Hello,

We supply toy shops and nursery music teachers. They keep asking for an accordion that a child can really play. Please design us a child's button accordion, pumped by hand, for ages four to eight. We expect to sell 100,000 a year. It is a cheap product, so cost counts at every step.

It must play all 14 notes of the C major scale from middle C upwards (C4 to B5), within 15 cents of a piano at A = 440 Hz. The left hand should be able to add a bass note and a chord in C and in G, and to open or close the bellows silently. The bellows should draw out at least 120 mm. No button may need more than 3 N. With no button pressed, it stays silent while a child pushes or pulls with 15 N.

Closed, with everything that stands out from it, it has to go into a box of 250 x 220 x 125 mm inside. It should weigh less than 800 g. It must stay shut when carried, and a child should be able to open it alone.

It will be used indoors, and not gently. Expect a 50 N yank on the bellows, a 50 N thump on any button and a child leaning on the left-hand end with 100 N. EN 71-1 applies: nothing that a child can grip may come off under a 90 N pull.

Our repair bench must be able to reach whatever goes out of tune and close the instrument again without breaking a glued joint.

We are a general toy and small-instrument maker. We have woodworking, machining, presswork, moulding, wire, sewing, printing and painting shops, and regular suppliers for castings, plating, paper, leather, textiles, rubber and standard hardware.

Kind regards,
Purchasing

---

## What a child does to it

The folds enclose a mean area of about 169 x 92 mm. Playing at 15 N therefore makes 15 / 0.0155 m² = about 1 kPa, and a 50 N yank about 3.2 kPa. The valves must hold the first, and the joints must survive the second.

The other loads are local: 50 N on a button, 100 N on the left-hand end, and 90 N of pull on anything that can be gripped. Each needs a short path into a case.

## Fourteen notes in a small box

| Choice | Alternative | Why it loses |
|---|---|---|
| Seven buttons, one note on push and another on pull | Fourteen buttons, one note each | At 18.5 mm pitch a row is 13 x 18.5 + 12 = 253 mm long, and the box is 250 mm. Two rows fit, but need seven more valves and 28 melody tongues instead of 14 |
| Bell cranks from the buttons to valves in an upright floor | Valves directly under the buttons | Walls 4, reed tray and plates 11, valve 2.8 and lift 2.9 make a shelf over 20 mm thick between a child's thumb and fingers |
| 14 folds, 12 mm deep | Seven folds, 12 mm deep | For 120 mm of draw each would open to about 20 mm out of a possible 24, almost flat |
| | Seven folds, 24 mm deep | The clear opening shrinks from 157 x 80 to 133 x 56 mm, 59 % of the area |
| Card walls with leather corners | Moulded elastic bellows | Its walls are springs, which the child must work against |
| Case screwed to the bellows frame | Case glued on | The repair bench could not reach the reeds |

The treble case has a sloping shelf for the right hand, with a thumb loop below. The bass case has three buttons: a bass note, a chord, and a port without a reed for silent air. An adjustable strap holds the left hand.

## Buttons that seal, yet press lightly

Each port is 8 x 20 mm. Its 15 x 30 mm pallet carries 1 mm of closed-cell foam. If air crept under the whole pallet, 1 kPa would lift it with 0.45 N.

Treble springs are 0.9 mm wire, five turns at 3.6 mm mean diameter, preloaded by 38°. With a third of the legs, 63 mm of wire works: 190,000 x 0.0322 x 0.663 / 63 = 64 N·mm. That presses the pallet shut with 64 / 33 = 1.9 N and needs 64 / 43.6 = 1.5 N at the button. Bass springs, 0.8 mm wire at 29°, give 31 N·mm: 0.9 N at the pallet and 1.8 N at the button.

A treble lever turns 5°. The button sinks 3.8 mm and the pallet lifts 33 x sin 5° = 2.9 mm. A bass lever turns 12°, for 3.6 mm of stroke and 6.9 mm of lift.

A thumped treble button stops on a rib of the shelf cover almost directly below it, so the pivot is spared. A bass lever stops with its heel on its bracket.

## Reeds in tune

Eleven aluminium plates carry two brass tongues each, on opposite faces, one for each direction of air. Film flaps shut the slot that is not sounding. Brass plates would weigh 94 g instead of 30 g, over half of our weight margin.

An even blade sounds at 0.1615 x thickness x speed of sound / length². With 3,580 m/s, middle C at 22 mm needs 0.22 mm. B5 at that length would need 0.83 mm, thicker than the 0.6 mm strip, so the high notes are 15 mm long. The two bass tongues are 30 mm long and weighted at the tip. Each tongue has 0.05 mm of gap a side.

The plates are waxed into trays with a chamber for each. A wide port feeds the three chord chambers together.

## Bellows that open for repair

The closed folds take 41 mm. At 150 mm of draw each fold opens to (150 + 41) / 14 = 13.6 mm. The leather corners should come taut at about 155 mm and end the pull.

The bellows are glued to a frame that plugs 13 mm into the treble case against a foam gasket. Four 2.2 x 8 mm tapping screws cross the joint into ribs of the frame, so a 50 N yank loads each sideways with 12.5 N. Their heads sit in flat wells 0.8 mm deep.

Smooth pins would be a little quicker to press in, but a new one draws at about 90 N, which leaves no margin, and a reused one grips less. A screw has 4.7 mm of full thread in the frame. Over π x 2.2 x 4.7 = 32 mm², 90 N makes 2.8 MPa, and ABS shears at about 20 MPa.

## What each piece is made of

| Pieces | Material | Process and what it asks |
|---|---|---|
| Cases, frame, covers, grille, reed trays, pallets, buttons | ABS | Injection moulding: mostly 2 mm walls, draft, blind bosses in the air chamber |
| Lever brackets | Acetal | Moulding: rod slots open both ways, so no side slides |
| Grille edging | TPE | Moulding: primer before the glue |
| Levers, tray clamps | Steel DC01, nickel plated | Blanked and tumbled: rounded corners, play at the pivots |
| Rods, push rods, springs | Stainless spring steel 301 | Cut, bent or coiled wire |
| Reed plates | Aluminium 5052-H32 | Pierced, blanked, then broached for the gap |
| Tongues | Brass C260 | Blanked, set, ground, scraped to pitch |
| Bellows walls | Cloth-faced card | Die cut and pleated |
| Bellows corners | Leather | Formed over a pleated pad |
| Loop and hand strap | Leather | Steel-rule die, shaped over a form |
| Closing straps, cloths, flaps, pallet facings | Fabric, PET film, foam | Steel-rule die |

At 100,000 a year, moulds and blanking dies pay. Flat soft pieces need only cheap cutting dies. Screws, rivets, washers, lock nuts, press studs, rubber feet, gasket tape and hook-and-loop tape are bought.

## Building from the valves outward

1. Rivet the press studs to the treble case. Build its levers, springs, rod and pallets on the bracket and screw it in. Glue on the buttons and close the shelf.
2. Fit tongues and flaps to the plates, wax the plates into their trays, then clamp the treble tray in sealant over its ports. Fit the grille.
3. Build the bass action with its buttons on, and pass these through their holes from inside. Add the bass reeds, bellows, frame and gasket.
4. Join the ends and drive the four screws into the frame.
5. Screw on the hand and closing straps, slide the end cover in under the hand strap, and fix it through the feet.

## Against the brief

| Target | Verdict |
|---|---|
| Box 250 x 220 x 125 mm | Met: 225 x 199 x 111 mm over loop, straps and bass buttons |
| Under 800 g | Met: 680 g |
| 14 notes, C4 to B5; bass and chord in C and G; silent air | Met |
| Within 15 cents | To be tested: worked out within 9, but grinding scatters more, so every tongue is scraped by hand |
| 120 mm of draw | To be tested: 150 mm intended |
| 3 N at a button | Treble met as worked, up to 1.8 N. Bass to be tested: 2.7 N as worked when pulling at 15 N, 2.6 N from the spring alone at the end of the stroke, and friction comes on top. Past 3 N, the springs need less preload |
| Silent at 15 N | Valves met as worked: at least 0.9 N against 0.45 N. Joints need a leak test |
| Stays shut, child opens it | To be tested: about 12 N peels a stud |
| 50 N yank, 50 N thump, 100 N lean | To be tested |
| EN 71-1, 90 N pull | To be tested, above all the glued treble buttons and the frame's screws, which must also pass after a repair. The standard's rules on edges, pinching and sound level are still to be checked |
| Indoor use | Met by card, leather and wax; it is not for rain |
| Repair without breaking glue | Met: taking out four screws bares the outer tongue of each plate. For the inner one, the plate comes out by softening its wax, which is then run again |
| Cheap | Not costed; hand tuning and the bellows are the labour to watch |

These weak spots stay open:

- **Bellows:** nothing else guides the ends, so a child can twist and fan them and wear the corners. If a wear test holes the leather, it must be thicker or the ends guided.
- **Grille edging:** its glue needs a peel test. If it lets go below 90 N, the edging's back lip must reach under the grille's screws.
- **Feet:** they are 6 mm high and the hand strap stands 26 mm off the cover, so the accordion doesn't stand squarely on them. Even pressed flat, the strap's overlap is 7 mm thick. We must ask the buyer whether it has to stand; if so, it needs taller feet and a strap that folds flat.

design.py (build123d, millimetres) builds the pieces and their assembly, and ends with product, the parts list, where each made piece names the folder of its shop programs. Its other words: bodies: what moves as one, the first standing still; joins: how the copies of a body hold; joints: a tree, each at 0 in the pose drawn; after: joints that move first; holds_by: the pair that keeps a setting, or hand, or load; lifted: off the floor for this move; stops: copies that meet at the end of a range; loops: pins that close a linkage; springs: their two ends; order: each copy with the way it comes from, and how far; show: about six seconds of the product at work; along: threaded on before the wire is fixed; slings: cloth or cord fast to two bodies; limbs: a latch, tab or flap that bends as part of its piece; yearly: how many are made in a year; spec: the ratings, loads, sizes and flows of such a product; turn: leaves its place by turning. Part 1 of 2:

FILE: design.py
"""Child's seven-button diatonic accordion."""
from functools import cache
from math import cos, degrees, radians, sin, tan

from build123d import *


# Both cases; y = 0 is the rim of the treble case
WIDTH, HEIGHT, CORNER_R, MID_Z = 180, 103, 13, 52.5
WALL, RIB, DRAFT, PLAY, GLUE_GAP = 2, 1.2, 1, 0.2, 0.15
SLANT = tan(radians(DRAFT))
SMALL, LARGE = 2.2, 2.9  # tapping screws
PILOT = {SMALL: 1.8, LARGE: 2.3}
CLEAR = {SMALL: 2.4, LARGE: 3.2}
BOSS, PILOT_DEPTH, BOSS_H = {SMALL: 5, LARGE: 6}, 6.8, 6.3

# Treble case: the leaning face and the sloping shelf meet at the root
ROOT_Y, ROOT_Z, LEAN, SLOPE, EDGE_R = -45, 26, 12, 16, 7
KNEE_Z, KNEE_R, CHIN = 23, 15, 12  # the face turns back under the shelf
SHELF_BACK, SHELF_TIP, SHELF_HALF, SHELF_TAPER, SHELF_R, SHELF_EDGE_R = -35, -87.5, 80.5, 4, 15, 4
FLOOR_Y, BAY_HALF, BAY_TOP, SILL_Z = -19, 69, 82, 29  # recess for the action, and the sill behind the grille's foot
TIP_Z, UNDER_SLOPE, SHELF_RIB_UP = 2.3, 10, 6.6  # the shelf's underside
COVER_SCREWS = [(side * x, y) for side in (-1, 1) for x, y in ((74, -53), (46.25, -79), (27.75, -50))]
COVER_TAIL, COVER_PATH = 30, [15, (-88, 0.5), 2.2, (77, EDGE_R - WALL), 16.3]  # the cover's tail follows the case to the recess floor
FACE = Plane((0, ROOT_Y, ROOT_Z)).rotated((90 - LEAN, 0, 0))
SHELF = Plane((0, ROOT_Y, ROOT_Z)).rotated((SLOPE, 0, 0))
UNDER = Plane((0, SHELF_TIP, TIP_Z)).rotated((UNDER_SLOPE, 0, 0))

# Grille, measured up the face from the root
GRILLE_T, GRILLE_FOOT, GRILLE_TOP, GRILLE_R = 2, 1, 70.2, 7.5
GRILLE_SIDE = [(82.3, GRILLE_FOOT), (80.2, 35), (76.3, 68.4)]
GRILLE_SCREWS = [(-66, 62), (66, 62), (-75.3, 11.5), (75.3, 11.5)]
TRIM_W, TRIM_H, TRIM_WALL, TRIM_BACK = 4.3, 3.9, 1.3, 0.8
BUTTERFLY_X, WING_R = 32.3, 0.8
CLOTH, CLOTH_UP, CLOTH_T = (52, 40), 35.5, 0.3  # behind each butterfly
WINGS = [  # corners, then the middle of the round tip
    ([(13.2, 41.7), (5.1, 37.7), (2.7, 46.1), (7.5, 50.3)], (14, 49.5)),
    ([(21, 27.4), (15.2, 36.8), (5.2, 35.5), (5.2, 22.3), (16, 19.7)], (20.6, 21.8)),
]

# Buttons
KEYS, KEY_PITCH, KEY_ALONG, KEY_D, KEY_HOLE, KEY_PROUD, KEY_TURN = 7, 18.5, 24.5, 12, 13.5, 6, 5
BASS_KEYS, BASS_PITCH, BASS_D, BASS_HOLE, BASS_TOP, BASS_LONG, BASS_TURN = 3, 23.5, 10.5, 11, 111, 11, 12
BUTTON_WALL, BUTTON_R, TAB_RIB = 1.4, 0.7, 1
BASS_FLANGE, TAB_HOLE = 13.5, 2  # they keep the buttons on

# Action, measured from the pivot with the floor at +y
PIVOT_OFF, PIVOT_Z, ROD_D, ROD_HOLE, TREBLE_ROD, BASS_ROD = 7, 29, 2, 2.2, 139, 68
LEVER_T, LEVER_R, LEVER_FRONT, CROWN = 1.2, 0.8, -4, 0.4
ARM_TOP, ARM_BOTTOM, TAB_W, TAB_TOP, GUSSET = -2.5, -6.5, 6, 4, 10
ARM_BELLY = [(17, -8), (-12, -12.5)]  # the treble lever deepens toward its pivot
PORT, PORT_UP, PALLET, PALLET_T, FACING_T, FACING_SQUEEZE, FOOT_L, JAW_H = (8, 20), 33, (15, 30), 1.8, 1, 0.15, 14, 3
CATCH_HOLE, CATCH_UP, CATCH, BARB, BARB_UNDER = 2.4, 5.3, (1.2, 2), 0.45, 0.6  # a pallet snaps into a hole in its lever
BRACKET_W, BRACKET_END, BRACKET_FLANGE, BRACKET_SCREW_UP, LUG, LUG_H, LUG_GAP = 18, 10.5, 3, 5.5, (2.2, 8), 8, 1.5
COIL_R, COIL_TURNS, COIL_X, LEG_LEAN, HOOK_R, HOOK_L = 1.8, 5, 3.6, 27, 1.5, 3.5
TREBLE_WIRE, BASS_WIRE, COIL_GAP, KEEPER = 0.9, 0.8, 0.05, (7, 3.6)
CRANK, CRANK_RISE, PUSH_D, PUSH_HOLE, EYE_R, SOCKET_L = 17, 1.8, 2, 2.4, 3, 9
STOP_Y = -65
PIVOT_Y, PORT_Z, BASE_Y = FLOOR_Y - PIVOT_OFF, PIVOT_Z + PORT_UP, PIVOT_OFF - WALL
PALLET_Y = PIVOT_OFF - FACING_T + FACING_SQUEEZE

# Reeds: (note on push, note on pull)
TREBLE_NOTES = [("C4", "D4"), ("E4", "F4"), ("G4", "A4"), ("C5", "B4"), ("E5", "D5"), ("G5", "F5"), ("B5", "A5")]
BASS_NOTES = [("C4", "D4"), ("E4", "G4"), ("G4", "B4"), ("C3", "G3")]  # three of the chord, and the bass
REED_L, PLATE_L = {"Long": 30, "Middle": 22, "Short": 15}, {"Long": 44, "Middle": 36, "Short": 36}
TONGUES = {  # size; the blade's thickness at root and tip, which gives the note; the tip's set, which 2 to 3 kPa would close
    "C3": ("Long", 0.26, 0.26, 1.1), "G3": ("Long", 0.36, 0.33, 0.55),
    "C4": ("Middle", 0.19, 0.28, 0.6), "D4": ("Middle", 0.21, 0.26, 0.5), "E4": ("Middle", 0.23, 0.22, 0.45), "F4": ("Middle", 0.24, 0.21, 0.45),
    "G4": ("Middle", 0.27, 0.21, 0.35), "A4": ("Middle", 0.29, 0.16, 0.3), "B4": ("Middle", 0.32, 0.15, 0.25), "C5": ("Middle", 0.34, 0.15, 0.25),
    "D5": ("Short", 0.16, 0.11, 0.25), "E5": ("Short", 0.18, 0.12, 0.2), "F5": ("Short", 0.19, 0.12, 0.18),
    "G5": ("Short", 0.21, 0.11, 0.15), "A5": ("Short", 0.23, 0.1, 0.12), "B5": ("Short", 0.26, 0.1, 0.1),
}
HEEL, HEEL_T, HEEL_R, WEIGHT_L = 6, 0.6, 0.6, 9  # the heel, and the weight at a long tongue's tip, keep the strip's thickness
SET_AT, SET_R, NECK, RAMP = 0.2, 2, 0.5, 2  # the set is bent in the thick neck, which then ramps down to the blade
TONGUE_W, TONGUE_GAP, RIVET_BACK, RIVET_D, RIVET_HOLE = 3, 0.05, HEEL_R + HEEL / 2, 1.5, 1.6
PLATE_W, PLATE_T, PLATE_ROOT, SLOT_X, PLATE_PLAY, POCKET = 17.3, 2, 9, 3.5, 0.1, 1.2
FLAP_W, FLAP_T, FLAP_GLUE, FLAP_LAP = 5.6, 0.1, 2, 1.5
BLOCK_H, BLOCK_FLOOR, BLOCK_WALL, BLOCK_RIM, BLOCK_EAR, PLATE_LAP, DUCT_H = 9, 1.8, 3.5, 2.8, 4, 1.5, 4
CLAMP_T, CLAMP_REACH, CLAMP_STAGGER, CLAMP_HOLE = 1.2, 6.5, 19, 9.3

# Frame and bellows
SPIGOT_L, GASKET_W, GASKET_T, GASKET_GAP, FRAME_RIB = 13, 3, 1.5, 1, (5, 9)  # the gasket lies inboard of the screws
SPIGOT_PLAY, MOUTH, MOUTH_ANGLE = 0.3, 0.8, 15  # the treble case's mouth flares, to lead the gasket in
FRAME_X, FRAME_Y, FRAME_WELL, FRAME_SINK = 52.5, -7.5, 5.5, 0.8  # screws from the treble case into the frame; wells give their heads flat seats
FOLDS, FOLD_DEPTH, CARD_T, BELLOWS_PROUD, BELLOWS_TRAVEL, BELLOWS_FAN = 14, 12, 0.5, 0.5, 150, 10
GUSSET_T, GUSSET_SLACK, GUSSET_LAP = 0.4, 5, 6  # the card is cut back at its inner folds, which leaves the leather slack
BASS_Y, FOLD_INSET = WALL + (6 * FOLDS - 2) * CARD_T, FOLD_DEPTH - BELLOWS_PROUD
LONG_WALL, SHORT_WALL = WIDTH - 2 * CORNER_R, HEIGHT - 2 * CORNER_R

# Bass case
BASS_DEPTH, BASS_GROW, POST_X, POST_Z, POST_HOLE, POST_CORE, BULKHEAD_X = 38, 1, 78, 39.5, 10, 3.6, 45
END_T, VENTS, VENT_D, VENT_PITCH, END_CLOTH, WINDOW = 3, (8, 3), 9, 20, (162, 66), (30, 20)
BASS_RIM, BASS_PIVOT_Y = BASS_Y + BASS_DEPTH, BASS_Y + WALL + PIVOT_OFF

# Straps
STRAP_W, STRAP_T, STRAP_TURN, SNAP_Y, SNAP_HOLE, SNAP_STACK = 19, 2, 15, -18, 3, 3.6  # 12 mm press stud: hole, stud and socket together
ANCHOR_Y, PAD_D, STRAP_HOLE, WASHER_T, NUT_AF = 58, 8, 3.2, 0.5, 5.5  # an M3 screw and lock nut at each side
HAND_W, HAND_END, HAND_ROOM, HAND_EDGE_R, HAND_R = 25, 8, 19, 5, 25
TAPE_L, TAPE_T = 60, 1.5  # hook-and-loop tape, which sets the hand strap 15 tighter or looser
LOOP_X, LOOP_W, LOOP_T = -KEY_PITCH, 28, 1
LOOP_PATH = [18.5, (UNDER_SLOPE, 6), 22.9, (198, 3.5), 21, (-18 - UNDER_SLOPE, 5), 18.5]  # along the floor, round the nose and back
LOOP_BACK, LOOP_END, LOOP_BOSS = 19, 6, 6  # where it starts under the shelf, its screws from there, their bosses
STRAP_X = WIDTH / 2 + SNAP_STACK + ANCHOR_Y * SLANT
PAD_X = STRAP_X - STRAP_T

UP = (Align.CENTER, Align.CENTER, Align.MIN)
DOWN = (Align.CENTER, Align.CENTER, Align.MAX)


def row(count, pitch):
    return [(i - (count - 1) / 2) * pitch for i in range(count)]


def front(y, z=MID_Z, x=0):
    """A plane across the bellows that looks toward the treble end."""
    return Plane((x, y, z), (1, 0, 0), (0, -1, 0))


def back(y, z=MID_Z, x=0):
    """A plane across the bellows that looks toward the bass end."""
    return Plane((x, y, z), (-1, 0, 0), (0, 1, 0))


def on_shelf(along, above):
    """(y, z) from the pivot of a point down the shelf and above its top."""
    point = SHELF.from_local_coords((0, -along, above))
    return point.Y - PIVOT_Y, point.Z - PIVOT_Z


def reed_size(note):
    return TONGUES[note][0]


def plate_length(notes):
    return PLATE_L[reed_size(notes[0])]


def tray_size(notes):
    return len(notes) * KEY_PITCH - BLOCK_WALL + 2 * (BLOCK_RIM + BLOCK_EAR), max(map(plate_length, notes)) + 2 * (BLOCK_RIM - PLATE_LAP)


def clamp_places(notes, stagger=0):
    reach = tray_size(notes)[0] / 2 + PLAY + BOSS[LARGE] / 2
    return [Rot(0, 0, turn) * Pos(reach, stagger) for turn in (0, 180)]


KEY_X, BASS_X = row(KEYS, KEY_PITCH), row(BASS_KEYS, BASS_PITCH)
KEY_Y = PIVOT_Y + on_shelf(KEY_ALONG, -WALL / 4)[0]
TREBLE_ACTION, BASS_ACTION = Pos(0, PIVOT_Y, PIVOT_Z), Pos(EYE_R, BASS_PIVOT_Y, PIVOT_Z) * Rot(0, 0, 180)
TREBLE_SCREWS, BASS_SCREWS = row(KEYS - 1, KEY_PITCH)[::5] + row(2, KEY_PITCH), row(BASS_KEYS - 1, BASS_PITCH)
TREBLE_SEAT, BASS_SEAT = back(FLOOR_Y + WALL, PORT_Z), front(BASS_Y, PORT_Z, EYE_R - 1.5 * KEY_PITCH)
TREBLE_PORTS = [(x, PORT[0]) for x in KEY_X]  # (place, width) in the reed block
BASS_PORTS = [(-0.5 * KEY_PITCH, 2 * KEY_PITCH + PORT[0]), (1.5 * KEY_PITCH, PORT[0])]
FRAME_SEATS = [Pos(0, 0, MID_Z) * Rot(0, turn, 0) * Pos(x, FRAME_Y, HEIGHT / 2 + FRAME_Y * SLANT - FRAME_SINK) for turn in (0, 180) for x in (-FRAME_X, FRAME_X)]
SIDES = [Pos(0, 0, MID_Z) * Rot(0, turn, 0) for turn in (0, 180)]
SNAP_HOLES = [side * Pos(WIDTH / 2, SNAP_Y) * Rot(0, 90, 0) for side in SIDES]
COVER_SEATS = [Pos(x, y, TIP_Z + (y - SHELF_TIP - 1.2 * SMALL) * tan(radians(UNDER_SLOPE))) for x, y in COVER_SCREWS]
LOOP_SCREWS = [(LOOP_X + x, LOOP_BACK - LOOP_END) for x in row(2, KEY_PITCH)]
POSTS = [(x, z) for x in (-POST_X, POST_X) for z in (-POST_Z, POST_Z)]


# Shapes that several pieces share

def outline(inset):
    return RectangleRounded(WIDTH - 2 * inset, HEIGHT - 2 * inset, CORNER_R - inset, mode=Mode.PRIVATE)


def tapered(y, depth, inset, draft=DRAFT):
    """The cases' outline at y, drafted toward the treble end."""
    with BuildPart() as block:
        with BuildSketch(front(y)):
            add(outline(inset))
        extrude(amount=depth, taper=draft)
    return block.part


def walk(path, thickness):
    """Places at the ends and middles of a bent strip's steps, from the origin along +x. A step is a length, or (angle, inner radius)."""
    places = [Location()]
    for step in path:
        if isinstance(step, tuple):
            centre = Pos(0, step[1] + thickness if step[0] > 0 else -step[1])
            half = centre * Rot(0, 0, step[0] / 2) * centre.inverse()
        else:
            half = Pos(step / 2, 0)
        places += [places[-1] * half, places[-1] * half * half]
    return places


def strip(path, thickness):
    """Section of a bent strip."""
    under, over = ([(place * Pos(0, side)).position for place in walk(path, thickness)] for side in (0, thickness))
    with BuildSketch() as section:
        with BuildLine():
            for points in (under, over):
                for k, step in enumerate(path):
                    start, middle, end = points[2 * k:2 * k + 3]
                    ThreePointArc(start, middle, end) if isinstance(step, tuple) else Line(start, end)
            Line(under[0], over[0])
            Line(under[-1], over[-1])
        make_face()
    return section.sketch


def band(path, thickness, width):
    with BuildPart() as piece:
        with BuildSketch(Plane.XZ):
            add(strip(path, thickness))
        extrude(amount=width / 2, both=True)
    return piece.part


def pad(size, thickness, radius=1):
    with BuildPart() as piece:
        with BuildSketch():
            RectangleRounded(*size, radius)
        extrude(amount=thickness)
    return piece.part


def bosses(plane, places, diameter, height):
    """Posts that are diameter across at height above the plane, and grow toward it."""
    with BuildPart() as posts:
        with BuildSketch(plane.offset(height)):
            with Locations(*places):
                Circle(diameter / 2)
        extrude(amount=-height, taper=-DRAFT / 2)
    return posts.part


def block_fence(seat, notes):
    """Two low ribs that locate a reed block."""
    length, width = tray_size(notes)
    with BuildPart() as fence:
        with Locations(seat), GridLocations(0, width + 2 * PLAY + RIB, 1, 2):
            Box(length - 2 * BLOCK_EAR, RIB, BLOCK_FLOOR, align=UP)
    return fence.part


# Treble end

@cache
def hull(inset):
    """Body of the treble case without its shelf."""
    face_y = lambda z: ROOT_Y + inset + (z - ROOT_Z) * tan(radians(LEAN))
    top, knee = MID_Z + HEIGHT, face_y(KNEE_Z)
    with BuildPart() as body:
        add(tapered(0, -SHELF_TIP, inset))
        with BuildSketch(Plane.YZ) as side:
            Polygon((WALL, 0), (WALL, top), (face_y(top), top), (knee, KNEE_Z), (knee + KNEE_Z * tan(radians(CHIN)), 0), align=None)
            fillet(side.vertices().sort_by(Axis.X)[0], KNEE_R - inset)
        extrude(amount=WIDTH, both=True, mode=Mode.INTERSECT)
        fillet([e for e in body.edges() if e.bounding_box().max.Y < -1 and abs(e.center().X) + abs(e.center().Z - MID_Z) > HEIGHT / 2.5], EDGE_R - inset)
    return body.part


def shelf_plan(inset, rear=SHELF_BACK):
    half = lambda y: SHELF_HALF - inset + (y - SHELF_TIP) * tan(radians(SHELF_TAPER))
    tip = SHELF_TIP + inset
    with BuildSketch() as plan:
        Polygon((-half(tip), tip), (half(tip), tip), (half(rear), rear), (-half(rear), rear), align=None)
        fillet(plan.vertices().group_by(Axis.Y)[0], SHELF_R - inset)
    return plan.sketch


@cache
def shelf(inset):
    with BuildPart() as body:
        with BuildSketch():
            add(shelf_plan(inset))
        extrude(amount=2 * ROOT_Z, taper=DRAFT)
        split(bisect_by=SHELF.offset(-inset), keep=Keep.BOTTOM)
        fillet(body.faces().sort_by(Axis.Z)[-1].edges().sort_by(Axis.Y)[:-1], SHELF_EDGE_R - inset)
    return body.part


@cache
def bay(grow):
    # Recess for the action: open to the grille, and downward for loading the levers
    y, top, reach = FLOOR_Y + grow, BAY_TOP + grow, FLOOR_Y - ROOT_Y + EDGE_R
    with BuildPart() as room:
        with BuildSketch(Plane.YZ):
            Polygon((y + ROOT_Z * SLANT, 0), (y, ROOT_Z), (y, top), (y - reach, top + reach * SLANT), (y - reach, 0), align=None)
        extrude(amount=WIDTH / 2, both=True)
        for side in (-1, 1):
            split(bisect_by=Plane((side * (BAY_HALF + grow), FLOOR_Y, BAY_TOP), z_dir=(side, SLANT, SLANT)), keep=Keep.BOTTOM)
    return room.part


def make_treble_case(drilled=True):
    clamps = clamp_places(TREBLE_NOTES)
    with BuildPart() as fittings:  # in the air chamber
        for x, up in GRILLE_SCREWS:
            point = FACE.from_local_coords((x, up, -2 * WALL))
            add(bosses(back(point.Y - 2 * WALL, point.Z, point.X), [(0, 0)], 2 * SMALL, 4 * WALL))
        add(bosses(TREBLE_SEAT.offset(ROOT_Y - FLOOR_Y), clamps, BOSS[LARGE], BLOCK_FLOOR + FLOOR_Y - ROOT_Y))
        add(hull(WALL / 2) - bay(WALL / 2), mode=Mode.INTERSECT)
        add(bosses(back(FLOOR_Y + WALL, PIVOT_Z + BRACKET_SCREW_UP), [(x, 0) for x in TREBLE_SCREWS], BOSS[SMALL], BOSS_H))
        add(block_fence(TREBLE_SEAT, TREBLE_NOTES))
    with BuildPart() as posts:  # ribs between the buttons, and posts for the shelf cover
        with BuildSketch(Plane.XY.offset(ROOT_Z)):
            with Locations([(x, SHELF_TIP + WALL / 2) for x in row(KEYS - 1, KEY_PITCH)]):
                Rectangle(RIB, ROOT_Y - SHELF_TIP, align=(Align.CENTER, Align.MIN))
        extrude(amount=-ROOT_Z, taper=DRAFT / 2)
        split(bisect_by=UNDER.offset(SHELF_RIB_UP))
        add(bosses(Plane.XY.offset(ROOT_Z).rotated((0, 180, 0)), COVER_SCREWS, BOSS[SMALL], ROOT_Z))
        split(bisect_by=SHELF.offset(-WALL), keep=Keep.BOTTOM)
        split(bisect_by=UNDER.offset(WALL))
        add(bosses(Plane.XY, COVER_SCREWS, PILOT[SMALL] - 0.3, ROOT_Z), mode=Mode.SUBTRACT)
    with BuildPart() as keyboard:
        add(shelf(0))
        split(bisect_by=UNDER)
        add([shelf(WALL), hull(0)], mode=Mode.SUBTRACT)
        add(posts.part)
        with Locations([(x, KEY_Y) for x in KEY_X]):
            Cylinder(KEY_HOLE / 2, ROOT_Z, align=UP, mode=Mode.SUBTRACT)
    with BuildPart() as sill:
        with Locations(FACE):
            Box(2 * (BAY_HALF + WALL), 4 * WALL, WALL, align=DOWN)
        split(bisect_by=SHELF.offset(-WALL))
        split(bisect_by=Plane.XY.offset(SILL_Z), keep=Keep.BOTTOM)
    with BuildPart() as case:
        add(hull(0))
        add([hull(WALL) - bay(WALL), bay(0)], mode=Mode.SUBTRACT)
        add([fittings.part, keyboard.part, sill.part])
        with BuildSketch(front(FLOOR_Y + WALL, PORT_Z)):
            add(ports(TREBLE_PORTS))
        extrude(amount=WALL, mode=Mode.SUBTRACT)
        with Locations(front(FLOOR_Y, PIVOT_Z + BRACKET_SCREW_UP)), Locations([(x, 0) for x in TREBLE_SCREWS]):
            Hole(PILOT[SMALL] / 2, PILOT_DEPTH)
        with Locations(TREBLE_SEAT.offset(BLOCK_FLOOR)), Locations(clamps):
            Hole(PILOT[LARGE] / 2, CLAMP_HOLE)
        add(bosses(TREBLE_SEAT.offset(ROOT_Y - FLOOR_Y), clamps, POST_CORE - 0.4, BLOCK_FLOOR + FLOOR_Y - ROOT_Y - CLAMP_HOLE - WALL), mode=Mode.SUBTRACT)
        add(tapered(0, 2 * WALL, WALL - MOUTH, MOUTH_ANGLE), mode=Mode.SUBTRACT)
        with Locations(FRAME_SEATS):
            Cylinder(FRAME_WELL / 2, WALL, align=UP, mode=Mode.SUBTRACT)
            Hole(CLEAR[SMALL] / 2, 2 * WALL)
        with Locations(SNAP_HOLES):
            Hole(SNAP_HOLE / 2, 2 * WALL)
        if drilled:
            with Locations(FACE), Locations(GRILLE_SCREWS):
                Hole(PILOT[SMALL] / 2, PILOT_DEPTH - 1)
    return case.part

def make_shelf_cover():
    # Closes the shelf from below and carries the thumb loop; its rib ends the buttons' stroke
    turned = radians(SLOPE + KEY_TURN)
    under = SHELF.to_local_coords(Vector(0, PIVOT_Y, PIVOT_Z)).Z - ARM_BOTTOM
    stop = UNDER.to_local_coords(Vector(0, STOP_Y, PIVOT_Z + (STOP_Y - PIVOT_Y) * tan(turned) - under / cos(turned)))
    with BuildPart() as cover:
        with BuildSketch():
            with Locations((0, PLAY - SHELF_TIP)):
                add(shelf_plan(WALL + 2 * PLAY, ROOT_Y + 1))
        extrude(amount=WALL)
        with Locations(Pos(0, COVER_TAIL) * Rot(0, 0, 90)):
            add(band(COVER_PATH, WALL, 2 * BAY_HALF + WALL))
        split(bisect_by=front(COVER_TAIL + walk(COVER_PATH, WALL)[-1].position.X))  # the tail's end falls back on the inside, which leaves room for the gate's stub
        with Locations((0, stop.Y + RIB / 2)):
            Box(KEYS * KEY_PITCH, RIB, stop.Z, align=UP)
        add(bosses(Plane.XY, LOOP_SCREWS, BOSS[SMALL], LOOP_BOSS))
        with Locations(LOOP_SCREWS):
            Hole(PILOT[SMALL] / 2)
        for seat in COVER_SEATS:  # square to the screws, which stand upright
            seat = UNDER.location.inverse() * seat
            with Locations(seat):
                Cone(SMALL, SMALL + 0.4, RIB, align=UP)
            with Locations((seat * Pos(0, 0, RIB)).position):
                Hole(SMALL / 2 + 0.3)
    return cover.part

def grille_outline(inset):
    foot, waist, corner = [(x - inset, up) for x, up in GRILLE_SIDE]
    corner = (corner[0], corner[1] - inset)
    with BuildSketch() as plate:
        with BuildLine():
            mirror(ThreePointArc(foot, waist, corner), Plane.YZ)
            ThreePointArc(corner, (0, GRILLE_TOP - inset), (-corner[0], corner[1]))
            Line(foot, (-foot[0], foot[1]))
        make_face()
        fillet(plate.vertices().group_by(Axis.Y)[-1], GRILLE_R - inset)
    return plate.sketch


def make_grille():
    with BuildSketch() as butterfly:
        for corners, tip in WINGS:
            with BuildLine():
                FilletPolyline(*corners, radius=WING_R)
                ThreePointArc(corners[-1], tip, corners[0])
            make_face()
        mirror(about=Plane.YZ)
    with BuildPart() as grille:
        with BuildSketch():
            add(grille_outline(TRIM_WALL))
            with GridLocations(2 * BUTTERFLY_X, 0, 2, 1):
                add(butterfly.sketch, mode=Mode.SUBTRACT)
        extrude(amount=GRILLE_T)
        with Locations(GRILLE_SCREWS):
            Cylinder(SMALL, TRIM_BACK, align=DOWN)  # pads, as high as the trim's back lip
            Hole(CLEAR[SMALL] / 2)
    return grille.part


def make_trim():
    # Soft edging of U section, moulded to the grille's outline instead of extruded
    with BuildPart() as trim:
        with BuildSketch():
            add(grille_outline(0))
            add(grille_outline(TRIM_W), mode=Mode.SUBTRACT)
        extrude(amount=TRIM_H)
        for inset, radius in ((0, TRIM_W / 2), (TRIM_W, TRIM_BACK)):
            crown = trim.edges().group_by(Axis.Z)[-1].filter_by(GeomType.CIRCLE)
            fillet(crown.sort_by_distance((0, GRILLE_TOP - inset, TRIM_H))[0], radius)
        extrude(grille_outline(TRIM_WALL).moved(Pos(0, 0, TRIM_BACK)), GRILLE_T, (0, 0, 1), mode=Mode.SUBTRACT)
        extrude(grille_outline(TRIM_W - 1), TRIM_BACK, (0, 0, 1), mode=Mode.SUBTRACT)
    return trim.part


def make_grille_cloth():
    return pad(CLOTH, CLOTH_T)


def button(diameter, height):
    with BuildPart() as cap:
        add(bosses(Plane.XY, [(0, 0)], diameter, height))
        fillet(cap.edges().group_by(Axis.Z)[-1], BUTTON_R)
        add(bosses(Plane.XY, [(0, 0)], diameter - 2 * BUTTON_WALL, height - BUTTON_WALL), mode=Mode.SUBTRACT)
    return cap.part


def make_treble_button():
    height = KEY_PROUD - ARM_TOP
    with BuildPart() as key:
        add(button(KEY_D, height))
        with BuildSketch(Plane.XY.offset(1)):  # two cheeks and two thin ribs hold the lever's tab
            Rectangle(LEVER_T + 2 * RIB, TAB_W - RIB)
            Rectangle(TAB_RIB, KEY_D - BUTTON_WALL)
        extrude(amount=height - 1 - BUTTON_WALL, taper=-DRAFT / 2)
        Box(LEVER_T + GLUE_GAP, TAB_W + 2 * GLUE_GAP, height - BUTTON_WALL, align=UP, mode=Mode.SUBTRACT)
    return key.part


def make_bass_button():
    with BuildPart() as key:
        add(button(BASS_D, BASS_LONG))
        with BuildSketch():  # flange, under the case's wall
            Circle(BASS_FLANGE / 2)
            Circle((BASS_D - BUTTON_WALL) / 2, mode=Mode.SUBTRACT)
        extrude(amount=BUTTON_WALL)
        add(bosses(Plane.XY.offset(BASS_LONG - BUTTON_WALL).reverse(), [(0, 0)], PUSH_D + 2 * RIB, SOCKET_L))  # socket for the push rod
        Cylinder((PUSH_D + GLUE_GAP) / 2, BASS_LONG - BUTTON_WALL, align=UP, mode=Mode.SUBTRACT)
    return key.part


# Action

def lever(arm, holes=()):
    """Flat bell crank: the pallet arm, crowned so that the pallet can bed on its seat, and the given arm from its front edge round to its back."""
    foot, high = PALLET_Y - PALLET_T, PORT_UP + FOOT_L / 2
    with BuildPart() as crank:
        with BuildSketch() as blank:
            Polygon((foot - CROWN, 3), (foot, PORT_UP), (foot - CROWN, high), (0, high), (LEVER_FRONT, high + LEVER_FRONT), *arm, align=None)
            fillet(blank.vertices(), LEVER_R)
            for place, diameter in [((0, 0), ROD_HOLE), ((foot - CATCH_UP, PORT_UP), CATCH_HOLE), *holes]:
                with Locations(place):
                    Circle(diameter / 2, mode=Mode.SUBTRACT)
        extrude(amount=LEVER_T)
    return crank.part


def make_treble_lever():
    near, far = KEY_ALONG - TAB_W / 2, KEY_ALONG + TAB_W / 2
    arm = [(-2, ARM_TOP), (near, ARM_TOP), (near, TAB_TOP), (far, TAB_TOP), (far, ARM_BOTTOM), (near - 1, ARM_BOTTOM), *ARM_BELLY]
    glue_key = on_shelf(KEY_ALONG, TAB_TOP - TAB_W / 2), TAB_HOLE  # the button's cement sets through it
    return lever([(LEVER_FRONT, GUSSET), *[on_shelf(*point) for point in arm], (3.5, -3)], [glue_key])


def make_bass_lever():
    heel = [tuple(Vector(BASE_Y, z).rotate(Axis.Z, -BASS_TURN))[:2] for z in (-7.5, -3)]  # meets the bracket at the end of the stroke
    half = PUSH_HOLE / 2 + WALL
    eye = [(-CRANK - half, CRANK_RISE + half), (-CRANK - half, CRANK_RISE - half)]
    return lever([(LEVER_FRONT, CRANK_RISE + half), *eye, (-3, -3.5), (-1, -7.5), *heel], [((-CRANK, CRANK_RISE), PUSH_HOLE)])


BARB_Z = PALLET_T + CATCH_UP - BARB_UNDER


def make_pallet():
    """Two jaws keep it square to its lever, and a catch holds it on and in place."""
    side, top = (LEVER_T + GLUE_GAP) / 2, BARB_Z + 2 * BARB_UNDER
    with BuildPart() as pallet:
        add(pad(PALLET, PALLET_T))
        with Locations((0, 0, PALLET_T)), GridLocations(2 * side + RIB, 0, 2, 1):
            Box(RIB, FOOT_L + 2, JAW_H, align=UP)
        with Locations((side + RIB / 2, 0, PALLET_T)):
            Box(RIB, CATCH[1] + 2 * RIB, JAW_H, align=UP, mode=Mode.SUBTRACT)
        Box(2 * side, CATCH[1], PALLET_T, align=UP, mode=Mode.SUBTRACT)  # window under the barb, which the facing covers
        with BuildSketch(Plane.XZ):
            Polygon((side, PALLET_T), (side + CATCH[0], PALLET_T), (side + CATCH[0] - top * SLANT / 2, top), (side, top),
                    (side - BARB, BARB_Z + PLAY), (side - BARB, BARB_Z), (side, BARB_Z), align=None)
        extrude(amount=CATCH[1] / 2, both=True)
    return pallet.part


def make_pallet_facing():
    """Closed-cell foam, which is airtight."""
    return pad(PALLET, FACING_T)


def rod_slots(count, pitch, side):
    """The left lugs are slotted from the front and the right ones through the base: together they trap the rod."""
    with BuildPart() as slots:
        with BuildSketch(Plane.YZ):
            with Locations((side * LUG_H / 2, 0)):
                SlotCenterToCenter(LUG_H, ROD_HOLE)
        blade = extrude(amount=LUG[0] / 2 + 0.1, both=True, mode=Mode.PRIVATE)
        with Locations([(x + side * (LUG_GAP + LUG[0]) / 2, 0) for x in row(count, pitch)]):
            add(blade)
    return slots.part


def bracket(count, pitch, screws, wire):
    with BuildPart() as base:
        with BuildSketch(front(PIVOT_OFF, 0)):
            RectangleRounded((count - 1) * pitch + 2 * BRACKET_END, BRACKET_W, WALL)
            with Locations([(x, BRACKET_SCREW_UP) for x in screws]):
                Circle(CLEAR[SMALL] / 2, mode=Mode.SUBTRACT)
        extrude(amount=WALL)
        with BuildSketch(front(BASE_Y, 0)):
            with GridLocations(pitch, 0, count, 1), GridLocations(LUG_GAP + LUG[0], 0, 2, 1):
                Rectangle(*LUG)
        extrude(amount=LUG_H, taper=DRAFT / 2)
        with BuildSketch(front(BASE_Y, -WALL, COIL_X + COIL_TURNS * (wire + COIL_GAP) + wire / 2 + PLAY + RIB / 2)):  # keepers: they hold the springs beside their levers
            with GridLocations(pitch, 0, count, 1):
                Rectangle(RIB, KEEPER[0])
        extrude(amount=KEEPER[1], taper=DRAFT / 2)
        add([rod_slots(count, pitch, side) for side in (-1, 1)], mode=Mode.SUBTRACT)
    return base.part


def make_treble_bracket():
    with BuildPart() as base:
        add(bracket(KEYS, KEY_PITCH, TREBLE_SCREWS, TREBLE_WIRE))
        with BuildSketch(front(BASE_Y, (WALL - BRACKET_W) / 2)):  # a flange along the lower edge keeps the long strip straight as it cools
            Rectangle((KEYS - 1) * KEY_PITCH + 2 * (BRACKET_END - WALL), WALL)
        extrude(amount=BRACKET_FLANGE, taper=DRAFT)
    return base.part


def make_bass_bracket():
    return bracket(BASS_KEYS, BASS_PITCH, BASS_SCREWS, BASS_WIRE)


def make_pivot_rod(length):
    with BuildPart() as rod:
        Cylinder(ROD_D / 2, length, rotation=(0, 90, 0))
    return rod.part


def spring_legs(wire):
    """Where the legs leave the coil, their direction, and their lengths to the bracket and to the lever's front edge."""
    a = radians(LEG_LEAN)
    start, way = Vector(0, cos(a), sin(a)) * COIL_R, Vector(0, -sin(a), cos(a))
    return start, way, (BASE_Y - wire / 2 * cos(a) - start.Y) / sin(a), (start.Y - LEVER_FRONT + wire / 2) / sin(a)


def make_spring(wire):
    start, way, tail, leg = spring_legs(wire)
    length = COIL_TURNS * (wire + COIL_GAP)
    near, far = start + (COIL_X, 0, 0), start + (COIL_X + length, 0, 0)
    with BuildPart() as spring:
        with BuildSketch(Plane.YZ.offset(COIL_X - wire / 2 - 0.02)):
            Circle(COIL_R + wire / 2 + 0.02)
            Circle(COIL_R - wire / 2 - 0.02, mode=Mode.SUBTRACT)
        extrude(amount=length + wire + 0.04)
        with BuildSketch(Plane(far, z_dir=-way)):
            Circle(wire / 2)
        extrude(amount=tail)
        with BuildLine() as hook:
            FilletPolyline(near, near + way * leg, near + way * leg - (HOOK_R + HOOK_L, 0, 0), radius=HOOK_R)
        with BuildSketch(Plane(near, z_dir=way)):
            Circle(wire / 2)
        sweep(path=hook.line)
    return spring.part


PUSH_L = BASS_TOP - BUTTON_WALL - PIVOT_Z - CRANK_RISE - EYE_R


def make_push_rod():
    with BuildPart() as rod:
        with BuildLine(Plane.XZ):
            Line((0, PUSH_L), (0, 0))
            ThreePointArc((0, 0), (EYE_R, -EYE_R), (2 * EYE_R, 0))
        with BuildSketch(Plane.XY.offset(PUSH_L)):
            Circle(PUSH_D / 2)
        sweep()
    return rod.part


# Reeds

def make_reed_plate(size, stock=0):
    """stock: what the punches leave in the slots, a side, for the broach."""
    root, slot = PLATE_ROOT - PLATE_L[size] / 2, REED_L[size] + TONGUE_GAP
    with BuildPart() as plate:
        with BuildSketch():
            RectangleRounded(PLATE_W, PLATE_L[size], 1)
            with Locations((0, root + slot / 2)), GridLocations(2 * SLOT_X, 0, 2, 1):
                Rectangle(TONGUE_W + 2 * TONGUE_GAP - 2 * stock, slot - 2 * stock, mode=Mode.SUBTRACT)
            with Locations((0, root - RIVET_BACK)), GridLocations(2 * SLOT_X, 0, 2, 1):
                Circle(RIVET_HOLE / 2, mode=Mode.SUBTRACT)
        extrude(amount=PLATE_T)
    return plate.part


def tongue_path(note):
    size, *_, tip_set = TONGUES[note]
    turn = tip_set / (REED_L[size] - SET_AT)
    return [SET_AT, (round(degrees(turn), 2), SET_R), REED_L[size] - SET_AT - turn * (SET_R + HEEL_T / 2)]


def blade(note):
    """(y, z) at the corners of a tongue's ground face, from the slot's root."""
    size, root, tip, _ = TONGUES[note]
    end = REED_L[size]
    outer = [(end - WEIGHT_L - RAMP, tip), (end - WEIGHT_L, HEEL_T)] if size == "Long" else [(end, tip)]
    raised = walk(tongue_path(note), HEEL_T)[-1] * Pos(-end, 0)
    return [tuple((raised * Pos(*corner)).position)[:2] for corner in [(NECK, HEEL_T), (NECK + RAMP, root), *outer]]


def make_tongue(note):
    # Spring-hard brass, ground to its note and centred over its slot for riveting. The last cents are scraped off by hand
    ground = blade(note)
    with BuildPart() as tongue:
        with BuildSketch() as heel:
            with Locations((0, -RIVET_BACK)):
                Rectangle(HEEL, HEEL)
                Rectangle(TONGUE_W, RIVET_BACK + SET_AT / 2, align=(Align.CENTER, Align.MIN))
                Circle(RIVET_HOLE / 2, mode=Mode.SUBTRACT)
            fillet(heel.vertices().filter_by_position(Axis.Y, -HEEL_R, 0).sort_by_distance((0, 0, 0))[:2], HEEL_R)
        extrude(amount=HEEL_T)
        with Locations(Rot(0, 0, 90)):
            add(band(tongue_path(note), HEEL_T, TONGUE_W))
        with BuildSketch(Plane.YZ):
            start, end = (2 * Vector(outer) - Vector(inner) for outer, inner in (ground[:2], ground[:-3:-1]))  # the wheel runs out at both ends
            Polygon(start, *ground[1:-1], end, (end.X, HEEL), (start.X, HEEL), align=None)
        extrude(amount=HEEL, both=True, mode=Mode.SUBTRACT)
    return tongue.part


def make_flap(size):
    with BuildPart() as flap:
        with Locations((0, (REED_L[size] + FLAP_LAP - FLAP_GLUE) / 2)):
            add(pad((FLAP_W, FLAP_GLUE + REED_L[size] + FLAP_LAP), FLAP_T, 0.5))
    return flap.part


def ports(places):
    with BuildSketch() as holes:
        for x, width in places:
            with Locations((x, 0)):
                RectangleRounded(width, PORT[1], WALL)
    return holes.sketch


def reed_block(notes, places):
    """A tray with a pocket for each plate and a chamber under it; a wide port ducts air under the walls between chambers."""
    rooms = [(x, KEY_PITCH - BLOCK_WALL, plate_length(n) - 2 * PLATE_LAP) for x, n in zip(row(len(notes), KEY_PITCH), notes)]
    with BuildPart() as block:
        add(pad(tray_size(notes), BLOCK_FLOOR))
        for x, width, length in rooms:
            with BuildSketch(Plane.XY.offset(BLOCK_FLOOR)):
                with Locations((x, 0)):
                    Rectangle(width + 2 * BLOCK_RIM, length + 2 * BLOCK_RIM)
            extrude(amount=BLOCK_H + POCKET - BLOCK_FLOOR, taper=DRAFT / 2)
        with BuildSketch(Plane.XY.offset(BLOCK_FLOOR)):
            for x, width, length in rooms:
                with Locations((x, 0)):
                    RectangleRounded(width, length, 0.5)
        extrude(amount=BLOCK_H - BLOCK_FLOOR, taper=-DRAFT / 2, mode=Mode.SUBTRACT)
        with BuildSketch(Plane.XY.offset(BLOCK_H)):
            for x, _, length in rooms:
                with Locations((x, 0)):
                    RectangleRounded(PLATE_W + 2 * PLATE_PLAY, length + 2 * (PLATE_LAP + PLATE_PLAY), 0.5)
        extrude(amount=POCKET, mode=Mode.SUBTRACT)
        extrude(ports(places), DUCT_H, taper=DRAFT, mode=Mode.SUBTRACT)
    return block.part


def make_treble_reed_block():
    return reed_block(TREBLE_NOTES, TREBLE_PORTS)


def make_bass_reed_block():
    return reed_block(BASS_NOTES, BASS_PORTS)


def make_block_clamp():
    with BuildPart() as clamp:
        with BuildSketch() as blank:
            Polygon((4, -4.5), (4, 4.5), (-2, 4.5), (-CLAMP_REACH, 3), (-CLAMP_REACH, -3), (-2, -4.5), align=None)
            fillet(blank.vertices(), 2.5)
            Circle(CLEAR[LARGE] / 2, mode=Mode.SUBTRACT)
        extrude(amount=CLAMP_T)
    return clamp.part


# Bellows

def gusset_beds(plane):
    """Rebates for the end folds of the leather corners, so that the card lies flat between them."""
    reach = 2 * (GUSSET_SLACK + GUSSET_LAP)
    with BuildPart() as beds:
        with BuildSketch(plane):
            with GridLocations(LONG_WALL - reach + 3 * CORNER_R, SHORT_WALL - reach + 3 * CORNER_R, 2, 2):
                Rectangle(3 * CORNER_R, 3 * CORNER_R)
        extrude(amount=GUSSET_T)
    return beds.part


def make_frame():
    # Plugs into the treble case and carries the bellows' first fold
    inset = WALL + GASKET_GAP
    with BuildPart() as frame:
        add(tapered(0, SPIGOT_L, inset))
        add(tapered(0, SPIGOT_L - GASKET_W, WALL + SPIGOT_PLAY))  # centres the frame, and backs the gasket all round
        add(tapered(0, SPIGOT_L, inset + WALL, -DRAFT), mode=Mode.SUBTRACT)
        with BuildSketch(front(WALL)):
            add(outline(0))
            add(outline(FOLD_INSET), mode=Mode.SUBTRACT)
        extrude(amount=WALL)
        with BuildSketch(front(WALL)):  # ribs that take the screws and keep their holes blind
            with GridLocations(2 * FRAME_X, HEIGHT - 2 * inset - FRAME_RIB[1], 2, 2):
                Rectangle(*FRAME_RIB)
        extrude(amount=WALL + SPIGOT_L - GASKET_W + 0.5, taper=DRAFT / 2)
        with Locations(FRAME_SEATS):
            Hole(PILOT[SMALL] / 2, WALL + PILOT_DEPTH)
        add(gusset_beds(front(WALL)), mode=Mode.SUBTRACT)
    return frame.part


def make_gasket():
    # Foam tape, stuck in the rebate round the tip of the frame
    inset = WALL + GASKET_GAP + (SPIGOT_L - GASKET_W / 2) * SLANT
    with BuildPart() as gasket:
        with BuildSketch():
            add(outline(inset - GASKET_T))
            add(outline(inset), mode=Mode.SUBTRACT)
        extrude(amount=GASKET_W)
    return gasket.part


def pleats(outer_r, inner_r):
    """Path of the closed folds, from the inner edge of the first to that of the last."""
    leg = FOLD_DEPTH - 4 * CARD_T
    folds = [step for _ in range(FOLDS) for step in (leg, (180, outer_r), leg, (-180, inner_r))]
    return [leg + 2 * CARD_T, *folds[1:-2], leg + 2 * CARD_T]

def bellows_wall(length):
    inner, outer = length / 2 - GUSSET_SLACK, length / 2
    side = [(-WALL, inner), (2 * CARD_T, inner), (FOLD_DEPTH - 2 * CARD_T, outer), (FOLD_DEPTH + WALL, outer)]
    with BuildPart() as wall:
        add(band(pleats(CARD_T, CARD_T), CARD_T, length + WALL))
        with BuildSketch():
            Polygon(*[(x, -y) for x, y in side], *side[::-1], align=None)
        extrude(amount=BASS_Y, both=True, mode=Mode.INTERSECT)
    return wall.part


def make_long_bellows_wall():
    return bellows_wall(LONG_WALL)


def make_short_bellows_wall():
    return bellows_wall(SHORT_WALL)


def round_corner(section, reach):
    """A section (out from the inner folds, along the bellows), carried round a corner and on by reach along both walls."""
    radius = CORNER_R - FOLD_INSET
    with BuildPart() as corner:
        with BuildLine() as path:
            FilletPolyline((radius, -reach), (radius, radius), (-reach, radius), radius=radius)
        with BuildSketch(Plane((radius, -reach, -GUSSET_T), (1, 0, 0), (0, -1, 0))):
            add(section)
        sweep(path=path.line)
    return corner.part


def corner_pleats():
    return strip(pleats(2 * CARD_T, CARD_T - GUSSET_T), GUSSET_T)


def make_bellows_corner():
    # Soft leather, glued over the card. The gussets of all folds of a corner are one strip
    return round_corner(corner_pleats(), GUSSET_SLACK + GUSSET_LAP)

# Bass end

def make_bass_case():
    floor, height = back(BASS_Y + WALL), BASS_DEPTH - WALL
    clamps = clamp_places(BASS_NOTES, CLAMP_STAGGER)
    screws = [(EYE_R + x, PIVOT_Z + BRACKET_SCREW_UP - MID_Z) for x in BASS_SCREWS]
    with BuildPart() as case:
        with BuildSketch(front(BASS_RIM)):  # a rib from each post to its wall
            with GridLocations(WIDTH + 2 * WALL, 2 * POST_Z, 2, 2):
                Rectangle(WIDTH - 2 * POST_X, RIB)
        extrude(amount=height, taper=-DRAFT / 2)
        with BuildSketch(front(BASS_RIM - CLOTH_T)):  # bulkheads that back the end cover
            with GridLocations(2 * BULKHEAD_X, 0, 2, 1):
                Rectangle(RIB, HEIGHT)
        extrude(amount=height - CLOTH_T, taper=-DRAFT / 2)
        with BuildSketch(front(BASS_RIM)):  # windows in them, to the vents beside the palm
            Rectangle(2 * (BULKHEAD_X + WALL), WINDOW[0])
        extrude(amount=WINDOW[1], taper=DRAFT, mode=Mode.SUBTRACT)
        add(tapered(BASS_RIM, BASS_DEPTH, 0), mode=Mode.INTERSECT)
        add(tapered(BASS_RIM, BASS_DEPTH, -BASS_GROW) - tapered(BASS_RIM, height, WALL - BASS_GROW))
        add(gusset_beds(back(BASS_Y)), mode=Mode.SUBTRACT)
        add(bosses(floor, POSTS, BOSS[LARGE], height))
        with BuildSketch(back(BASS_Y + WALL, PIVOT_Z, EYE_R)):  # end stops of the pivot rod
            with GridLocations(BASS_ROD + 1 + WALL, 0, 2, 1):
                Rectangle(WALL, LUG[1])
        extrude(amount=PIVOT_OFF + ROD_D, taper=DRAFT)
        add(bosses(front(BASS_Y), screws, BOSS[SMALL], BOSS_H))
        add([block_fence(BASS_SEAT, BASS_NOTES), bosses(BASS_SEAT, clamps, BOSS[LARGE], BLOCK_FLOOR)])
        add(bosses(BASS_SEAT.offset(-WALL).reverse(), [(c.position.X, -c.position.Y) for c in clamps], BOSS[LARGE], CLAMP_HOLE - WALL))
        for side in SIDES:
            pad_plane = Plane(side * Pos(PAD_X, ANCHOR_Y) * Rot(0, 90, 0))
            add(bosses(pad_plane.offset(-3), [(0, 0)], PAD_D, 3))
            with Locations(pad_plane):
                Hole(STRAP_HOLE / 2, 3 * WALL)
        with BuildSketch(front(BASS_Y + WALL, PORT_Z, EYE_R)):
            with GridLocations(BASS_PITCH, 0, BASS_KEYS, 1):
                RectangleRounded(*PORT, WALL)
        extrude(amount=WALL, mode=Mode.SUBTRACT)
        with Locations([(x, BASS_PIVOT_Y + CRANK, MID_Z + HEIGHT / 2) for x in BASS_X]):
            Hole(BASS_HOLE / 2, 2 * WALL)
        with Locations(front(BASS_Y + WALL).reverse()), Locations([(x, -z) for x, z in screws]):
            Hole(PILOT[SMALL] / 2, PILOT_DEPTH)
        with Locations(BASS_SEAT.offset(BLOCK_FLOOR)), Locations(clamps):
            Hole(PILOT[LARGE] / 2, CLAMP_HOLE)
        add(bosses(front(BASS_RIM), POSTS, PILOT[LARGE] - 0.1, POST_HOLE), mode=Mode.SUBTRACT)
        add(bosses(back(BASS_Y), POSTS, POST_CORE, BASS_DEPTH - POST_HOLE - WALL), mode=Mode.SUBTRACT)
    return case.part


def make_end_cover():
    with BuildPart() as cover:
        with BuildSketch():
            add(outline(-BASS_GROW))
            with GridLocations(VENT_PITCH, VENT_PITCH, *VENTS):
                Circle(VENT_D / 2, mode=Mode.SUBTRACT)
            with Locations(POSTS):
                Circle(CLEAR[LARGE] / 2, mode=Mode.SUBTRACT)
        extrude(amount=END_T)
        fillet(cover.faces().sort_by(Axis.Z)[-1].outer_wire().edges(), 1)
    return cover.part


def make_end_cloth():
    return pad(END_CLOTH, CLOTH_T)


# Straps

SNAP_REACH = (ANCHOR_Y - SNAP_Y) / cos(radians(DRAFT))


def hand_path(room, angle):
    """Half of the hand strap: along the case, round the cover's edge by angle, and over the hand at room above the cover."""
    a, edge = radians(angle), WALL
    slant = (room + edge - HAND_EDGE_R * sin(a) - HAND_R * (1 - sin(a))) / cos(a)
    flat = PAD_X + TAPE_L / 2 - HAND_EDGE_R * (1 - cos(a)) - slant * sin(a) - HAND_R * cos(a)
    return [HAND_END + BASS_RIM + END_T - edge - ANCHOR_Y, (angle, HAND_EDGE_R), slant, (90 - angle, HAND_R), flat]


INNER_PATH, OUTER_PATH = hand_path(HAND_ROOM, 73), hand_path(HAND_ROOM + STRAP_T + 2 * TAPE_T, 68)


def make_closing_strap():
    with BuildPart() as strap:
        with BuildSketch():
            with Locations((SNAP_REACH / 2, 0)):
                SlotCenterToCenter(SNAP_REACH, STRAP_W)
            with Locations((0, 0), (SNAP_REACH, 0)):
                Circle(STRAP_HOLE / 2, mode=Mode.SUBTRACT)
        extrude(amount=STRAP_T)
    return strap.part


def make_hand_strap(path):
    with BuildPart() as strap:
        add(band(path, STRAP_T, HAND_W))
        with Locations((HAND_END, 0)):
            Hole(STRAP_HOLE / 2)
    return strap.part


def make_thumb_loop():
    with BuildPart() as loop:
        add(band(LOOP_PATH, LOOP_T, LOOP_W))
        with Locations((LOOP_END, 0)), GridLocations(0, KEY_PITCH, 1, 2):
            Hole(STRAP_HOLE / 2)
    return loop.part


# Bought parts

def turned(*profile):
    """A solid of revolution about z from (radius, z) corners; a third figure rounds the corner."""
    with BuildPart() as part:
        with BuildSketch(Plane.XZ) as half:
            Polygon(*[corner[:2] for corner in profile], align=None)
            for r, z, *radius in profile:
                if radius:
                    fillet(half.vertices().sort_by_distance((r, z, 0))[0], radius[0])
        revolve(axis=Axis.Z)
    return part.part


def pan_screw(d, length, head, high, point, taper):
    with BuildPart() as screw:
        add(turned((0, -length), (point, -length), (d / 2, taper - length), (d / 2, 0), (head, 0), (head, high, d / 2), (0, high)))
        with BuildSketch(Plane.XY.offset(high)):
            Rectangle(1.1 * d, 0.3 * d)
            Rectangle(0.3 * d, 1.1 * d)
        extrude(amount=-d / 2, mode=Mode.SUBTRACT)
    return screw.part


def make_screw(d, length):
    return pan_screw(d, length, 0.95 * d, 0.83 * d, 0.1 * d, 0.8 * d)


def make_tape():
    return pad((TAPE_L, HAND_W), TAPE_T)


def make_strap_screw():
    return pan_screw(3, 14, 2.8, 2.4, 1.15, 0.35)


def make_strap_nut():
    with BuildPart() as nut:
        with BuildSketch():
            RegularPolygon(NUT_AF / 2, 6, major_radius=False)
        extrude(amount=2.4)
        add(turned((0, 0), (2.6, 0), (2.6, 4, 0.5), (0, 4)))
        Hole(1.5)
    return nut.part


def make_washer(bore, outside):
    return turned((bore / 2, 0), (outside / 2, 0), (outside / 2, WASHER_T), (bore / 2, WASHER_T))


def make_tongue_rivet():
    r, grip = RIVET_D / 2, PLATE_T + HEEL_T
    return turned((0, -grip - 0.9), (1.3, -grip - 0.9, 0.8), (1.3, -grip), (r, -grip), (r, 0), (1.3, 0), (1.3, 0.9, 0.8), (0, 0.9))


RUBBER_FOOT_D = 12  # diameter at the product
RUBBER_FOOT_D2 = 10  # diameter at the floor
RUBBER_FOOT_H = 6  # height
RUBBER_FOOT_HOLE = 3.3  # hole for the screw
RUBBER_FOOT_SINK = 6.8  # recess for the screw's head
RUBBER_FOOT_SEAT = 2.2  # from the product to the face under the screw's head
RUBBER_FOOT_WASHER = 8.4  # washer's outside diameter


def make_rubber_foot_foot():
    with BuildPart() as foot:
        with Locations((0, 0, -RUBBER_FOOT_H / 2)):
            Cone(RUBBER_FOOT_D2 / 2, RUBBER_FOOT_D / 2, RUBBER_FOOT_H)
        fillet(foot.edges().group_by(Axis.Z)[0], 0.08 * RUBBER_FOOT_H + 0.3)
        with Locations((0, 0, -RUBBER_FOOT_H / 2)):
            Cylinder(RUBBER_FOOT_HOLE / 2, RUBBER_FOOT_H, mode=Mode.SUBTRACT)
        with Locations((0, 0, -(RUBBER_FOOT_H + RUBBER_FOOT_SEAT) / 2)):
            Cylinder(RUBBER_FOOT_SINK / 2, RUBBER_FOOT_H - RUBBER_FOOT_SEAT, mode=Mode.SUBTRACT)
        with Locations((0, 0, 0.5 - RUBBER_FOOT_SEAT)):
            Cylinder(RUBBER_FOOT_WASHER / 2, 1, mode=Mode.SUBTRACT)  # the washer, moulded in
    return foot.part


def make_rubber_foot_washer():
    with BuildPart() as washer:
        with Locations((0, 0, 0.5 - RUBBER_FOOT_SEAT)):
            Cylinder(RUBBER_FOOT_WASHER / 2, 1)
            Cylinder(RUBBER_FOOT_HOLE / 2, 1, mode=Mode.SUBTRACT)
    return washer.part


def make_snap_cap():  # the press stud's four parts share an origin on the outside of the case
    top = SNAP_STACK + STRAP_T
    return turned((0, 2.85), (1.7, 2.85), (1.7, 3.2), (1.4, 3.2), (1.4, top), (6, top), (6, top + 1.6, 1.35), (0, top + 1.6))


def make_snap_socket():
    return turned((2.48, 0.6), (3.3, 0.6, 0.4), (3.3, 2.1), (5.5, 2.1, 0.65), (5.5, SNAP_STACK, 0.65), (1.43, SNAP_STACK), (1.43, 3.2), (2.48, 3.2))


def make_snap_stud():
    return turned((1.43, 0), (5.25, 0), (5.25, 0.6, 0.25), (2.05, 0.6), (2.05, 1.4), (2.4, 1.4), (2.4, 2.6, 0.55), (1.43, 2.6))


def make_snap_post():
    return turned((0, -WALL - 0.6), (4.75, -WALL - 0.6, 0.35), (4.75, -WALL), (1.4, -WALL), (1.4, 2.4), (1.05, 2.4), (1.05, -WALL), (0, -WALL))


# Places of the copies
STATIONS = [TREBLE_ACTION * Pos(x, 0) for x in KEY_X] + [BASS_ACTION * Pos(-x, 0) for x in BASS_X]
BLOCKS = [TREBLE_SEAT.location, BASS_SEAT.location]
PLATES = [(n, BLOCKS[0] * Pos(-x, 0, BLOCK_H)) for n, x in zip(TREBLE_NOTES, KEY_X)]
PLATES += [(n, BLOCKS[1] * Pos(x, 0, BLOCK_H)) for n, x in zip(BASS_NOTES, row(len(BASS_NOTES), KEY_PITCH))]
SLOTS = [  # at the root of each tongue: on push it faces the bellows, on pull the chamber
    (note, place * side * Pos(SLOT_X, PLATE_ROOT - plate_length(notes) / 2, PLATE_T))
    for notes, place in PLATES for note, side in zip(notes, (Pos(), Pos(0, 0, PLATE_T) * Rot(0, 180, 0)))]
CLAMPS = [TREBLE_SEAT.offset(BLOCK_FLOOR).location * c for c in clamp_places(TREBLE_NOTES)]
CLAMPS += [BASS_SEAT.offset(BLOCK_FLOOR).location * c for c in clamp_places(BASS_NOTES, CLAMP_STAGGER)]
SNAPS = [side * Pos(WIDTH / 2 + SNAP_Y * SLANT, SNAP_Y) * Rot(0, 0, -DRAFT) * Rot(0, 90, 0) for side in SIDES]
ANCHORS = [side * Pos(STRAP_X + STRAP_T, ANCHOR_Y) * Rot(0, 90, 0) for side in SIDES]
NUT_X = WIDTH / 2 + BASS_GROW - WALL - (BASS_RIM - ANCHOR_Y + NUT_AF / 2) * SLANT
END = back(BASS_RIM).location
FEET = [END * Pos(x, z, END_T) * Rot(180, 0, 0) for x, z in POSTS]
LOOP_SEATS = [UNDER.location * Pos(x, y, -2 * LOOP_T) * Rot(180, 0, 0) for x, y in LOOP_SCREWS]
PUSH_Y, PUSH_Z = BASS_PIVOT_Y + CRANK, PIVOT_Z + CRANK_RISE + EYE_R
FOLD = back(WALL).location
CORNERS = [FOLD * Rot(0, 0, turn) * Pos(x / 2, y / 2) for turn, (x, y) in zip(range(0, 360, 90), [(LONG_WALL, SHORT_WALL), (SHORT_WALL, LONG_WALL)] * 2)]
HAND = Plane((-STRAP_X, ANCHOR_Y - HAND_END, MID_Z), (0, 1, 0), (1, 0, 0)).location
TAPE = END * Pos(0, 0, END_T + HAND_ROOM + STRAP_T)


if __name__ == "__main__":
    def copies(piece, places):
        return [place * piece for place in places]

    def plates(size):
        return copies(make_reed_plate(size), [place for notes, place in PLATES if reed_size(notes[0]) == size])
